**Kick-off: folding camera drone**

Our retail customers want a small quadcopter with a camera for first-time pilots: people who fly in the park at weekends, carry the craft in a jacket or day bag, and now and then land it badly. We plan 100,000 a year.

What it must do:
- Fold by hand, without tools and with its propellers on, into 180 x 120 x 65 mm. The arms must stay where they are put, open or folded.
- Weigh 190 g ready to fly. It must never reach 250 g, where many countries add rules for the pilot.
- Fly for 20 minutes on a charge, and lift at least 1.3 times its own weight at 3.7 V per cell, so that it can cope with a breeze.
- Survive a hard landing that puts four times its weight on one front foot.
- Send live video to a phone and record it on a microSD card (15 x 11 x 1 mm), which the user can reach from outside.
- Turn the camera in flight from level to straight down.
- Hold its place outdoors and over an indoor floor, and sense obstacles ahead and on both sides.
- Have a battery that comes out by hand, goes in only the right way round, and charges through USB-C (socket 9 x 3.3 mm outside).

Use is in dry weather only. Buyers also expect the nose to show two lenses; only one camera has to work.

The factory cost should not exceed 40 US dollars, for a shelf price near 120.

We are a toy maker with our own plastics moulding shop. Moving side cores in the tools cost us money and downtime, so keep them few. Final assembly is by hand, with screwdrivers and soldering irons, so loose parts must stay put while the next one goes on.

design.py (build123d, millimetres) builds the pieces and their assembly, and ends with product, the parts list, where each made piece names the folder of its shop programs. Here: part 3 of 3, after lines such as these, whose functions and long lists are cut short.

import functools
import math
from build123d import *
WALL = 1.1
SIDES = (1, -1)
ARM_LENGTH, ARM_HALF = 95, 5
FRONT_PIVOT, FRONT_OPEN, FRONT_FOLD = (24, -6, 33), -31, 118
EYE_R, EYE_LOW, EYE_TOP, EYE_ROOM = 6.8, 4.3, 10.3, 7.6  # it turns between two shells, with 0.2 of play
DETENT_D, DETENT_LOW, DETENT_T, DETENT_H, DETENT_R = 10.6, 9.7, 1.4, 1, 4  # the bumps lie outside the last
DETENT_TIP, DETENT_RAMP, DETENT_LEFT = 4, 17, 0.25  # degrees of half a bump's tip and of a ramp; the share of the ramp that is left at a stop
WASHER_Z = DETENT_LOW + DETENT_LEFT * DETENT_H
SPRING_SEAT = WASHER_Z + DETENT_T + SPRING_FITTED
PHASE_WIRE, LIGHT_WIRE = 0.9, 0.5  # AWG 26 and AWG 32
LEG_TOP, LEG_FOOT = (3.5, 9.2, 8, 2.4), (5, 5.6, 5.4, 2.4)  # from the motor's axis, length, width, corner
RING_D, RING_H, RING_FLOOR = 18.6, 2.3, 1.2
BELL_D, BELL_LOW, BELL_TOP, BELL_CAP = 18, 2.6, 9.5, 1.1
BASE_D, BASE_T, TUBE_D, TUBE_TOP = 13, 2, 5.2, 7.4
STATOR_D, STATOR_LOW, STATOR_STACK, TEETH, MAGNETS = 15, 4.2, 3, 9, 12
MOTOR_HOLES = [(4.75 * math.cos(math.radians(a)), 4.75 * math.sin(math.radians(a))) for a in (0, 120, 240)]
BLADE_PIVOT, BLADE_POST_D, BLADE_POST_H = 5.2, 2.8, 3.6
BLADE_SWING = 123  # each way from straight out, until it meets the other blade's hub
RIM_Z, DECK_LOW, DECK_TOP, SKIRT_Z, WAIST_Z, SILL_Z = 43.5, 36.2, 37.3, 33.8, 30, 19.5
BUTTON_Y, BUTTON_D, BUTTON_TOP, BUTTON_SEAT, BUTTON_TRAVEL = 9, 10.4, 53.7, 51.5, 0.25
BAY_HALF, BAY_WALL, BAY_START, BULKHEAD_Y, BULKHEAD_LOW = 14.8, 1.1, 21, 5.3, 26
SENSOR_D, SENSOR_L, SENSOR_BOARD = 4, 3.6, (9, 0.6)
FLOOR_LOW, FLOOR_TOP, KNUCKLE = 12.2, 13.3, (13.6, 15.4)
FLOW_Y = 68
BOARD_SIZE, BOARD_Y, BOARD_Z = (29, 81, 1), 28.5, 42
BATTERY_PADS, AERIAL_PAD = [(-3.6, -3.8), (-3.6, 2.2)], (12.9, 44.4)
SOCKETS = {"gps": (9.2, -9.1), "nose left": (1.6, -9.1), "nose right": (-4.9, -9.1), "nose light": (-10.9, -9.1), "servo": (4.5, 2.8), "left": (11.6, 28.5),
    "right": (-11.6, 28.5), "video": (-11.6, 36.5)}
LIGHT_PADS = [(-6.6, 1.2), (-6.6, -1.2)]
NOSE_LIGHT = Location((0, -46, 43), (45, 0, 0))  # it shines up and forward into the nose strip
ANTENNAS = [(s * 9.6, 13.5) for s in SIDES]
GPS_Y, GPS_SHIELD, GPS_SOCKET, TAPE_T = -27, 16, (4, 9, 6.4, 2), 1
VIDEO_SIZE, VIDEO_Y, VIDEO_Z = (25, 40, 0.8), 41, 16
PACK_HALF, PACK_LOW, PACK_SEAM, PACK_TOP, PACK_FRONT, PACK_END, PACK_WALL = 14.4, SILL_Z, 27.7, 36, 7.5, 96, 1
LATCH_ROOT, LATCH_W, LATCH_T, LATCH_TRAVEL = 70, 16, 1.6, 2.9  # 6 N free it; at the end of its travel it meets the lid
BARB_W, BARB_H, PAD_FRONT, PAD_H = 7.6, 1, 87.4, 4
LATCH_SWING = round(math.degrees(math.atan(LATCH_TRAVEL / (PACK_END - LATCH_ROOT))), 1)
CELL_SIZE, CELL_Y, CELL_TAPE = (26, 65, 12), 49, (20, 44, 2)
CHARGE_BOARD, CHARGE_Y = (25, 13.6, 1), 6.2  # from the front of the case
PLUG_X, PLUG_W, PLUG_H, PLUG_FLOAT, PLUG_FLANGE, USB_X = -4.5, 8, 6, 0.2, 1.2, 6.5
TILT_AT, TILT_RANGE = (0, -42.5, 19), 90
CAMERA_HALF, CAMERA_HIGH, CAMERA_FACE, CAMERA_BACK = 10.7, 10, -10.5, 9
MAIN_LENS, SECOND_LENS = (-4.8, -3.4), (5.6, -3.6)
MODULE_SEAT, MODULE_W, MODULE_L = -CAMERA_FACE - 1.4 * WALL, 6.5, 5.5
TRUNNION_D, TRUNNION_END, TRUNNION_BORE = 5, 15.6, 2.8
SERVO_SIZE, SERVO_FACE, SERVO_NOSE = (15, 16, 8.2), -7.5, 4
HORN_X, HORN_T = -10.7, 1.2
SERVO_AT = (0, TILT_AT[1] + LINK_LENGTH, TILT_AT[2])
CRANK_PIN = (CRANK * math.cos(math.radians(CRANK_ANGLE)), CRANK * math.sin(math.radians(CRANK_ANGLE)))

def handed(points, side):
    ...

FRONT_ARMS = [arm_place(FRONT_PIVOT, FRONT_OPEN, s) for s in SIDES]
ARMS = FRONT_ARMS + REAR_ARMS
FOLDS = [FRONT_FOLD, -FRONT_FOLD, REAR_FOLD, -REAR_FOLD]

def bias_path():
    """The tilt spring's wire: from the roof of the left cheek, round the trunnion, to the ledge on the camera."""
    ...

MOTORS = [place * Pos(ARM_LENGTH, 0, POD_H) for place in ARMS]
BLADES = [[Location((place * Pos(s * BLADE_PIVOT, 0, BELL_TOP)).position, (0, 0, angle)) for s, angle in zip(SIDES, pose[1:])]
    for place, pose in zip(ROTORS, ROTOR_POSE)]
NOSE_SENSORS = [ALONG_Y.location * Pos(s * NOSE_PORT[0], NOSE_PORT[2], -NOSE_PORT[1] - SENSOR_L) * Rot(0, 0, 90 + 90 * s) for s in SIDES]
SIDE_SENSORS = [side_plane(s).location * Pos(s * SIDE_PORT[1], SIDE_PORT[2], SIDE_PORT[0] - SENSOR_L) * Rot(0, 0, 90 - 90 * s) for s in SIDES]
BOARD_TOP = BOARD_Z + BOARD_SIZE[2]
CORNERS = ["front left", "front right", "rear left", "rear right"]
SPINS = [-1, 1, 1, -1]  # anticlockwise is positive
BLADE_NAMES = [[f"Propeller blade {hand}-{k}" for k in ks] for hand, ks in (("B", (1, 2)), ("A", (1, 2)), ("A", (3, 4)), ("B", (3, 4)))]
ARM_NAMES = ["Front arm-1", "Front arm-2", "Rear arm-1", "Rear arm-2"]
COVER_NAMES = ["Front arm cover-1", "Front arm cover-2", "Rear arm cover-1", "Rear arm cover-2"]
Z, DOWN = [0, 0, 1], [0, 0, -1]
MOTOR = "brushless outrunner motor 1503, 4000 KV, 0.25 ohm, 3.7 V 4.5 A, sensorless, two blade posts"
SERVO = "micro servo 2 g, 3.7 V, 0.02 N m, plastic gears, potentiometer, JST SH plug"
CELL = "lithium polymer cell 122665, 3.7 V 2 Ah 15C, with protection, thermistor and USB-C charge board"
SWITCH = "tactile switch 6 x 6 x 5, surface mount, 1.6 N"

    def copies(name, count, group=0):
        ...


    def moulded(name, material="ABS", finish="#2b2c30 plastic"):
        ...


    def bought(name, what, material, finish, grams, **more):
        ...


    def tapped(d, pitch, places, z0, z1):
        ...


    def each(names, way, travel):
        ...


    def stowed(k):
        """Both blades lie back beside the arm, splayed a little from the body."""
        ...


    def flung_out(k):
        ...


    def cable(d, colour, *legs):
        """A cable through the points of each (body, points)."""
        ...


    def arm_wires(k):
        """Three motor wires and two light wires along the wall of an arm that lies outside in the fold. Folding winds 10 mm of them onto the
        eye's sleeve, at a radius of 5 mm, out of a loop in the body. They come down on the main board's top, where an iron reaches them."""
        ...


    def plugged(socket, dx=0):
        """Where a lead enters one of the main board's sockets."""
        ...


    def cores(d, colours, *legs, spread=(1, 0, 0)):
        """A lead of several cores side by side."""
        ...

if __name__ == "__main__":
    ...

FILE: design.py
    def body_leads():
        """The leads inside the body. The nose camera's leaves through its hollow trunnion. Each side sensor's has a loop, 70 mm in all, so that it is
        plugged in before the canopy goes on."""
        video_top, pair, three = VIDEO_Z + VIDEO_SIZE[2], ["red", "black"], ["red", "black", "yellow"]
        leads = [(1.6, [colour], [(PLUG_X + s * 2, BULKHEAD_Y - 1.3, PACK_SEAM + PLUG_H / 2), ((PLUG_X + s * 2 + x) / 2, (BULKHEAD_Y - 1.3 + y) / 2, DECK_LOW),
            (x, y, BOARD_Z)]) for colour, s, (x, y) in zip(pair, (-1, 1), BATTERY_PADS)]
        leads += [(0.5, ["yellow", *pair], [(0, SERVO_AT[1] - SERVO_NOSE + SERVO_SIZE[1], 21), (0, -4.4, 25.5), (-0.5, -7.3, DECK_LOW), (-1.4, -11, 39.6),
            (-1.6, -14.2, 43.5), (-1.6, -10.5, 49), (3.2, -1.5, 50.8), (*SOCKETS["servo"], 49), plugged("servo")]),
                  (0.5, three + ["green", "blue", "white"], [(GPS_SOCKET[0], GPS_Y + GPS_SOCKET[1] + 1, 39.3), (5, -15, 42), (7, -14, 46.5), (8.8, -11, 47.6),
                      plugged("gps")]),
                  (0.4, three + ["green"], [(6, VIDEO_Y - 19, video_top), (5.4, VIDEO_Y - 23, 17.6), (5, 7, 18.4), (4, 1.5, 26), (3.6, 1.5, 35), (4.2, 6, 39.2),
                      (3.2, 14.5, 39.2), (-5, 26, 39.2), (-11.5, 37, 39), (-15.6, 41.5, 42.5), (-14.6, 41.5, 46.4), (-12.4, 38.6, 47.2), plugged("video")]),
                  (0.2, ["orange"], [(0, FLOW_Y - 3.25, 15.9), (0, FLOW_Y - 6, 17.2), (0, VIDEO_Y + 18.7, 17.7)]),
                  (0.8, ["white"], [(*AERIAL_PAD, BOARD_TOP), (12.2, 44.6, 46), (8, 45.6, 47), (2, 51, 47.6), (0, 64, 47.6)])]
        for s, name, nose, flank in zip(SIDES, ("left", "right"), NOSE_SENSORS, SIDE_SENSORS):
            nose, flank = ((place * Pos(SENSOR_BOARD[0] - 3, 0, -SENSOR_BOARD[1])).position for place in (nose, flank))
            loop = [(15.5, 35.5, 44.5), (13, 39, 48.4), (10, 52, 48.6), (7, 58, 48.6), (4.4, 52, 48.6), (6, 33, 48.6), (9.5, 29, 47.4)]
            leads += [(0.4, three, [flank, *handed(loop, s), plugged(name)]),
                      (0.4, three, [nose, *handed([(12.6, -45, 40.3), (12.2, -38, 40), (12, -21, 42), (6, -15.5, 47.8)], s), plugged(f"nose {name}")])]
        for colour, pad, dx in zip(pair, LIGHT_PADS, (0.4, -0.4)):
            start = [(NOSE_LIGHT * Pos(pad[0] - out, pad[1], -down)).position for out, down in ((0, 0), (1.4, 1.8))]
            leads += [(LIGHT_WIRE, [colour], start + [(dx - 11.6, -39, 43.4), (dx - 12, -18, 45), (dx - 11.2, -11.5, 47), plugged("nose light", dx)])]
        for s, (x, y) in zip(SIDES, ANTENNAS):
            leads += [(0.8, ["black"], [(s * 6.5, VIDEO_Y - 14, video_top), (s * 7, VIDEO_Y - 18, 18.2), (s * 8, y + 7, 16.6), (x, y + 4.5, FLOOR_TOP + 1)])]
        _, tilt_y, tilt_z = TILT_AT
        in_camera = [(MAIN_LENS[0], tilt_y - MODULE_SEAT + MODULE_L + 0.8, tilt_z + 0.6), (-3.4, tilt_y - 0.4, tilt_z + 0.4), (1, tilt_y, tilt_z + 0.2),
            (8, tilt_y, tilt_z), (TRUNNION_END - 1, tilt_y - 0.3, tilt_z)]
        in_cheek = [(16.6, tilt_y + 1.6, tilt_z), (16, tilt_y + 4.4, tilt_z), (14.5, -34, 21), (12.5, -25, 22.5), (9.6, -19, 22.5), (8.8, -12, 21), (7.6, -4, 19),
            (3.4, 6, 17.6), (1, VIDEO_Y - 24, 17.7), (1, VIDEO_Y - 18.7, 17.7)]
        cell_end, board = CELL_Y - CELL_SIZE[1] / 2, PACK_FRONT + CHARGE_Y + CHARGE_BOARD[2]
        tabs = [cable(1.4, colour, ("battery", [(s * 7, cell_end, PACK_SEAM), (s * 7, board, PACK_SEAM)])) for s, colour in zip(SIDES, pair)]
        return [core for d, colours, points in leads for core in cores(d, colours, ("frame", points))] + cores(0.4, pair + ["green", "white"], ("camera", in_camera),
            ("frame", in_cheek), spread=Z) + tabs

    def arm_steps(k):
        n = k + 1
        return {"group": f"{CORNERS[k]} arm", "steps": [
            {"put": [ARM_NAMES[k]]}, each([f"Motor ring-{n}"], Z, 10),
            each([f"Motor base-{n}", f"Motor stator-{n}", *copies("Motor bearing", 2, k), f"Motor bell-{n}", f"Motor magnets-{n}"], Z, 10),
            each(copies("Motor screw", 3, k), DOWN, 15),
            {"group": f"{CORNERS[k]} light", "steps": [{"put": [f"Arm window-{n}"]}, each([f"Light board-{n}"], Z, 8)]}, each([f"@{CORNERS[k]} light"], DOWN, 10),
            {"group": f"{CORNERS[k]} cover", "steps": [{"put": [COVER_NAMES[k]]}, each([f"Wire clamp-{n}"], Z, 8)]}, each([f"@{CORNERS[k]} cover"], DOWN, 10),
            each(copies("Cover screw", 3, k), DOWN, 10)]}

    fold_joints = [{"name": f"{c} fold", "type": "hinge", "on": "frame", "moves": f"{c} arm", "at": list((place * Pos(0, 0, EYE_ROOM)).position), "axis": Z,
        "range": sorted((0, fold)),
                    "holds_by": [f"Detent washer-{k + 1}", ARM_NAMES[k]], "lifted": True,
                    "after": {**stowed(k), **({**stowed(k + 2), f"{CORNERS[k + 2]} fold": FOLDS[k + 2]} if k < 2 else {})}}
                    for k, (c, place, fold) in enumerate(zip(CORNERS, ARMS, FOLDS))]

    blade_joints = [{"name": name, "type": "hinge", "on": f"{c} rotor", "moves": name, "at": list((place * Pos(0, 0, BLADE_POST_H / 2)).position), "axis": Z,
                     "range": [out - BLADE_SWING, out + BLADE_SWING], "holds_by": "load",  # spinning flings it out
                     "after": {other: angle for other, angle in flung_out(k).items() if other != name}}
                    for k, c in enumerate(CORNERS) for place, (name, out) in zip(BLADES[k], flung_out(k).items())]

    product = {
        "name": "RG806 Max folding camera quadcopter drone",
        "yearly": 100000,
        "balances": True,
        "pieces": {
            **moulded("Frame"), **moulded("Canopy"), **moulded("Belly cover"), **moulded("Nose bezel"), **moulded("Power button"),
            **moulded("Nose strip", "PC", "#dcdee2 plastic"), **moulded("Arm window", "PC", "#c4c4c8 plastic"), **moulded("Motor ring", "PC", "#a9abb3 plastic"),
            **moulded("Front arm"), **moulded("Rear arm"), **moulded("Front arm cover"), **moulded("Rear arm cover"),
            **moulded("Detent washer", "acetal (POM)", "white plastic"),
            **moulded("Propeller blade A", "PA6", "#3d3f44 plastic"), **moulded("Propeller blade B", "PA6", "#3d3f44 plastic"),
            **moulded("Camera front"), **moulded("Camera back"), **moulded("Left cheek"), **moulded("Right cheek"),
            **moulded("Second lens", "acrylic", "#14161c plastic"),
            **moulded("Battery tray"), **moulded("Battery lid"),
            "Detent spring": {"folder": "detent_spring", "material": "stainless steel 304", "finish": "stainless steel"},
            "Tilt link": {"folder": "tilt_link", "material": "stainless steel 304", "finish": "stainless steel"},
            "Tilt spring": {"folder": "tilt_spring", "material": "stainless spring steel 301", "finish": "stainless steel"},
            "Main board": {"folder": "main_board", "material": "FR4", "finish": "blue"},
            "Light board": {"folder": "light_board", "material": "FR4", "finish": "white"},
            **bought("Motor base", MOTOR, "aluminium", "black anodised", 0.7, threads=tapped(1.6, 0.35, MOTOR_HOLES, RING_FLOOR, RING_FLOOR + BASE_T)),
            **bought("Motor stator", MOTOR, "copper on silicon steel", "copper", 3.2),
            **bought("Motor bearing", MOTOR, "bearing steel", "steel", 0.12),
            **bought("Motor bell", MOTOR, "steel and aluminium", "#cfc3ae paint", 2.4,
                threads=tapped(2, 0.4, [(s * BLADE_PIVOT, 0) for s in SIDES], BELL_TOP + BLADE_POST_H, BELL_TOP - BELL_CAP)),
            **bought("Motor magnets", MOTOR, "neodymium", "nickel", 1),
            **bought("Servo case", SERVO, "acetal", "black plastic", 2.1), **bought("Servo horn", SERVO, "acetal", "white plastic", 0.1),
            **bought("Switch body", SWITCH, "pa6", "black plastic", 0.25), **bought("Switch plunger", SWITCH, "pom", "grey plastic", 0.034),
            **bought("Cell", CELL, "foil pouch, lithium polymer", "silver foil", 42), **bought("Charge board", CELL, "FR4", "black plastic", 2.2),
            **bought("Camera module", "USB camera module 8 x 9.6 with lens and bridge chip, four wires, 3.7 V", "glass and plastic", "#101218 plastic", 0.6),
            **bought("Flow camera", "optical flow camera module 6.5 x 6.5 on a flex, 2.8 V", "glass and plastic", "black plastic", 0.3),
            **bought("Video board", "5 GHz WiFi video module with microSD slot, 3.7 V 1.5 W", "FR4", "green", 4.5),
            **bought("GPS module", "GPS and compass module, 18 mm patch, 2.8 V", "ceramic and FR4", "#c9b79c plastic", 7.5),
            **bought("Obstacle sensor", "infrared obstacle module 9 x 4: pulsed emitter with its driver and a 38 kHz receiver behind one filter, open drain, 2.8 V",
                "epoxy and FR4", "#14121c plastic", 0.15),
            **bought("Battery plug", "two-blade battery plug, 4 mm pitch, 20 A", "PA6 and brass", "black plastic", 0.7),
            **bought("GPS tape", "double-sided foam tape 16 x 16 x 1", "foam", "grey foam", 0.05),
            **bought("Cell tape", "double-sided foam tape 20 x 44 x 2", "foam", "grey foam", 0.2),
            **bought("Wire clamp", "self-adhesive EVA foam pad 8 x 9 x 6.5", "foam", "black foam", 0.03),
            **bought("Servo pad", "self-adhesive EVA foam pad 12 x 10 x 1", "foam", "black foam", 0.01),
            **bought("Antenna", "5 GHz printed antenna 5 x 13, self-adhesive, with coax", "copper on polyimide", "black plastic", 0.1),
            "Motor screw": {"bought": "ISO7045 M1.6x4", "finish": "zinc steel, locking patch on the thread"},
            "Blade screw": {"bought": "ISO7045 M2x4", "finish": "blackened steel, locking patch on the thread"},
            **{f"{name} screw": {"bought": "TAPPING 1.7x6", "finish": "blackened steel"}
                for name in ("Cover", "Pivot", "Canopy", "Belly", "Cheek", "Board", "Video", "Camera")},
        },
        "bodies": {
            "frame": ["Frame-1"],
            **{f"{c} arm": [ARM_NAMES[k], COVER_NAMES[k], *[f"{name}-{k + 1}"
                for name in ("Arm window", "Light board", "Wire clamp", "Motor ring", "Motor base", "Motor stator")],
                            *copies("Motor bearing", 2, k), *copies("Motor screw", 3, k), *copies("Cover screw", 3, k)] for k, c in enumerate(CORNERS)},
            **{f"{c} detent": [f"Detent washer-{k + 1}"] for k, c in enumerate(CORNERS)},
            **{f"{c} rotor": [f"Motor bell-{k + 1}", f"Motor magnets-{k + 1}", *copies("Blade screw", 2, k)] for k, c in enumerate(CORNERS)},
            **{f"{c} blade {j + 1}": [BLADE_NAMES[k][j]] for k, c in enumerate(CORNERS) for j in range(2)},
            "camera": ["Camera front-1", "Camera back-1", "Camera module-1", "Second lens-1", *copies("Camera screw", 2)],
            "horn": ["Servo horn-1"], "link": ["Tilt link-1"],
            "button": ["Power button-1", "Switch plunger-1"],
            "battery": ["Battery tray-1", "Battery lid-1", "Cell tape-1", "Cell-1", "Charge board-1"],
        },

        "joins": [
            ["Nose strip-1", "Canopy-1", "glue"], ["Second lens-1", "Camera front-1", "glue"], ["Camera module-1", "Camera front-1", "glue"],
            ["Flow camera-1", "Belly cover-1", "glue"],
            *[[name, "Nose bezel-1", "glue"] for name in copies("Obstacle sensor", 2)], *[[name, "Canopy-1", "glue"] for name in copies("Obstacle sensor", 2, 1)],
            *[[f"Light board-{n}", f"Arm window-{n}", "glue"] for n in (1, 2, 3, 4)], ["Light board-5", "Frame-1", "glue"],
            *[[f"Wire clamp-{k + 1}", name, "glue"] for k, name in enumerate(COVER_NAMES)], *[[name, "Belly cover-1", "glue"] for name in copies("Antenna", 2)],
            ["GPS tape-1", "Frame-1", "glue"], ["GPS module-1", "GPS tape-1", "glue"], ["Servo pad-1", "Servo case-1", "glue"],
            ["Switch body-1", "Main board-1", "solder"], ["Power button-1", "Switch plunger-1", "press"],
            ["Battery lid-1", "Battery tray-1", "weld"],  # by ultrasound; the energy director on the tray's lip is left out
            ["Cell tape-1", "Battery tray-1", "glue"], ["Cell-1", "Cell tape-1", "glue"],
        ],
        "joints": [
            *fold_joints,
            *[{"name": f"{c} detent", "type": "slide", "on": "frame", "moves": f"{c} detent", "at": list((place * Pos(0, 0, WASHER_Z + DETENT_T / 2)).position),
                "axis": Z, "range": [0, (1 - DETENT_LEFT) * DETENT_H + 0.05]} for c, place in zip(CORNERS, ARMS)],
            *[{"name": f"{c} rotor", "type": "hinge", "on": f"{c} arm", "moves": f"{c} rotor", "at": list((place * Pos(0, 0, STATOR_LOW)).position), "axis": Z}
                for c, place in zip(CORNERS, MOTORS)],
            *blade_joints,
            {"name": "camera tilt", "type": "hinge", "on": "frame", "moves": "camera", "at": list(TILT_AT), "axis": [1, 0, 0], "range": [0, TILT_RANGE]},
            {"name": "servo", "type": "hinge", "on": "frame", "moves": "horn", "at": [SERVO_FACE, *SERVO_AT[1:]], "axis": [1, 0, 0], "range": [0, TILT_RANGE]},
            {"name": "link", "type": "hinge", "on": "horn", "moves": "link", "at": [HORN_X + HORN_T / 2, SERVO_AT[1] + CRANK_PIN[0], SERVO_AT[2] + CRANK_PIN[1]],
                "axis": [1, 0, 0]},
            {"name": "button", "type": "slide", "on": "frame", "moves": "button", "at": [0, BUTTON_Y, BUTTON_SEAT + 1], "axis": DOWN, "range": [0, BUTTON_TRAVEL],
                "holds_by": ["Switch body-1", "Switch plunger-1"]},
            {"name": "battery", "type": "slide", "on": "frame", "moves": "battery", "at": [0, CELL_Y, PACK_SEAM], "axis": [0, 1, 0], "range": [0, 80],
                "comes_out": True, "after": {"latch": LATCH_SWING}, "holds_by": ["Battery tray-1", "Belly cover-1"]},
        ],
        "limbs": [{"name": "latch", "of": "Battery tray-1", "box": [[-LATCH_W / 2 - 0.4, LATCH_ROOT, PACK_LOW - PAD_H - 1],
            [LATCH_W / 2 + 0.4, PACK_END + 0.4, PACK_LOW + LATCH_T + 0.1]],
                   "at": [0, LATCH_ROOT, PACK_LOW + LATCH_T / 2], "axis": [1, 0, 0], "range": [0, LATCH_SWING]}],
        "loops": [{"between": ["link", "camera"], "at": [-CAMERA_HALF + WALL / 2, TILT_AT[1] + CRANK_PIN[0], TILT_AT[2] + CRANK_PIN[1]], "axis": [1, 0, 0]}],
        "followers": [{"joint": f"{c} detent", "between": [f"Detent washer-{k + 1}", ARM_NAMES[k]], "toward": -1} for k, c in enumerate(CORNERS)],
        "springs": [{"copy": f"Detent spring-{k + 1}", "from": ["frame", list((place * Pos(0, 0, SPRING_SEAT)).position)],
            "to": [f"{c} detent", list((place * Pos(0, 0, WASHER_Z + DETENT_T)).position)]}
                    for k, (c, place) in enumerate(zip(CORNERS, ARMS))]
            + [{"copy": "Tilt spring-1", "from": ["frame", list(bias_path() @ 0 + Vector(TILT_AT))], "to": ["camera", list(bias_path() @ 1 + Vector(TILT_AT))]}],
        "stops": [{"joint": f"{c} fold", "at": at, "between": [ARM_NAMES[k], "Frame-1" if k < 2 else "Belly cover-1"]} for k, c in enumerate(CORNERS)
            for at in (0, FOLDS[k])] + [{"joint": "latch", "at": LATCH_SWING, "between": ["latch", "Battery lid-1"]}]
            + [{"joint": joint["name"], "at": at, "between": BLADE_NAMES[n // 2]} for n, joint in enumerate(blade_joints) for at in joint["range"]],
        "drives": [
            *[{"joint": f"{c} rotor", "by": [f"Motor stator-{k + 1}", f"Motor bell-{k + 1}"], "rated": 0.006, "peak": 0.01, "speed": 51000}
                for k, c in enumerate(CORNERS)],
            {"joint": "servo", "by": ["Servo case-1", "Servo horn-1"], "rated": 0.007, "peak": 0.02, "speed": 60},
        ],
        # Rails: +BATT, 3.7 V from the cell through the battery plug, reaches the master switch, its latch and two regulators. VSW, behind the switch, feeds the motors,
        # servo, video board and lights: 7 A in hover and 17.5 A at most. VLED, 0.2 A, is fused off it. The regulators run only while VSW is on: +2V8, 0.2 A,
        # and VESC, 2.8 V and 0.03 A for the motor controllers.
        # Motors: one three-phase stage each on the main board, three wires through each arm. Arm and nose lights: two wires each from VLED and the light switch.
        # Servo (VSW, pulse), GPS and compass (2.8 V, serial, I2C), obstacle modules (2.8 V, open drain) and video board (VSW, serial): one plug each on the main board.
        # The servo's plug is a JST SH with its supply in the middle; the others are JST SUR, so that no obstacle module fits the socket that carries VSW.
        # Nose camera: four USB wires to the video board; flow camera: a flex. The 2.4 GHz receiver is on the main board, with a wire aerial of 31 mm.
        # The motors are stopped from the remote control, or by the power button, which holds their controllers in reset; switched off, the craft draws nothing.
        "cables": [wire for k in range(4) for wire in arm_wires(k)] + body_leads(),
        "order": [
            # It is built upright, so that each part lies on its seat until the next shell closes over it. All leads are plugged in before the canopy goes on.
            {"put": ["Belly cover-1"]},
            each(["Flow camera-1", "Video board-1", "Battery plug-1", *copies("Antenna", 2)], Z, 20), each(copies("Video screw", 4), Z, 10),
            {"group": "gimbal", "steps": [
                {"put": ["Camera front-1"]}, each(["Camera module-1"], (0, 1, 0), 15), each(["Second lens-1"], (0, -1, 0), 5),
                each(["Camera back-1"], (0, 1, 0), 10), each(copies("Camera screw", 2), (0, 1, 0), 15),
                {"group": "servo", "steps": [{"put": ["Servo case-1", "Servo horn-1"]}, each(["Servo pad-1"], Z, 5),
                    {"put": ["Tilt link-1"], "in_place": "threaded"}]}, each(["@servo"], (-1, 0, 0), 30),
                each(["Tilt spring-1"], (1, 0, 0), 10), each(["Left cheek-1"], (1, 0, 0), 10), each(["Right cheek-1"], (-1, 0, 0), 10)]},
            each(["@gimbal"], Z, 20), each(copies("Cheek screw", 2), Z, 10),
            *[arm_steps(k) for k in range(4)],
            each(["@rear left arm", "@rear right arm"], Z, 25), *[each(copies(name, 2, 1), Z, 10) for name in ("Detent washer", "Detent spring")],
            {"group": "frame", "steps": [{"put": ["Frame-1"]},
                {"group": "bezel", "steps": [{"put": ["Nose bezel-1"]}, each(copies("Obstacle sensor", 2), (0, 1, 0), 12)]}, each(["@bezel"], Z, 15),
                each(["GPS tape-1", "Light board-5"], Z, 15), each(["GPS module-1"], Z, 15)]},
            each(["@frame"], Z, 25), each(copies("Belly screw", 2) + copies("Pivot screw", 2, 1), DOWN, 30),
            each(["@front left arm", "@front right arm"], Z, 20), *[each(copies(name, 2), Z, 10) for name in ("Detent washer", "Detent spring")],
            {"group": "main board", "steps": [{"put": ["Main board-1"]}, each(["Switch body-1", "Switch plunger-1"], Z, 5), each(["Power button-1"], Z, 5)]},
            each(["@main board"], Z, 15), each(copies("Board screw", 4), Z, 10),
            {"group": "canopy", "steps": [{"put": ["Canopy-1"]}, each(["Nose strip-1"], Z, 10),
                *[{"put": [f"Obstacle sensor-{n}"], "path": [[-6 * s, 0, 0], [0, 0, -15]]} for n, s in zip((3, 4), SIDES)]]},
            each(["@canopy"], Z, 25), each(copies("Pivot screw", 2), DOWN, 20), each(copies("Canopy screw", 4), DOWN, 25),
            *[each([pair[j] for pair in BLADE_NAMES], Z, 12) for j in (0, 1)], each(copies("Blade screw", 8), Z, 8),
            {"group": "battery", "steps": [{"put": ["Battery tray-1"]}, each(["Cell tape-1"], Z, 12), each(["Cell-1", "Charge board-1"], Z, 15),
                each(["Battery lid-1"], Z, 12)]},
            each(["@battery"], (0, 1, 0), 85),
        ],
        "show": [
            {"move": {**{name: angle for k in range(4) for name, angle in flung_out(k).items()}}, "seconds": 0.6},
            {"move": {**{f"{c} rotor": 1080 * spin for c, spin in zip(CORNERS, SPINS)}, "servo": TILT_RANGE}, "seconds": 1.6, "steady": True},
            {"move": {**{f"{c} rotor": 2160 * spin for c, spin in zip(CORNERS, SPINS)}, "servo": 0}, "seconds": 1.6, "steady": True},
            {"move": {f"{c} rotor": 2160 * SPINS[k] + stowed(k)[f"{c} rotor"] for k, c in enumerate(CORNERS)}, "seconds": 0.4},
            {"move": {name: angle for k in range(4) for name, angle in stowed(k).items() if "blade" in name}, "seconds": 0.6},
            {"move": {f"{CORNERS[k]} fold": FOLDS[k] for k in (2, 3)}, "seconds": 0.8},
            {"move": {f"{CORNERS[k]} fold": FOLDS[k] for k in (0, 1)}, "seconds": 0.8},
        ],
        # A hard landing is taken as four times the craft's weight on each front foot.
        "spec": {"grams": 190, "volts": 3.7, "watts": 22, "run_hours": 0.33, "rpm": 8500,
                 "loads": [{"on": name, "newtons": 0.95, "way": Z, "at": list(place.position)} for name, place in zip(ARM_NAMES, MOTORS)]
                 + [{"on": name, "newtons": 8, "way": Z, "at": list((place * Pos(ARM_LENGTH + LEG_FOOT[0], 0, -FRONT_PIVOT[2])).position)}
                    for name, place in zip(COVER_NAMES, FRONT_ARMS)]},
    }
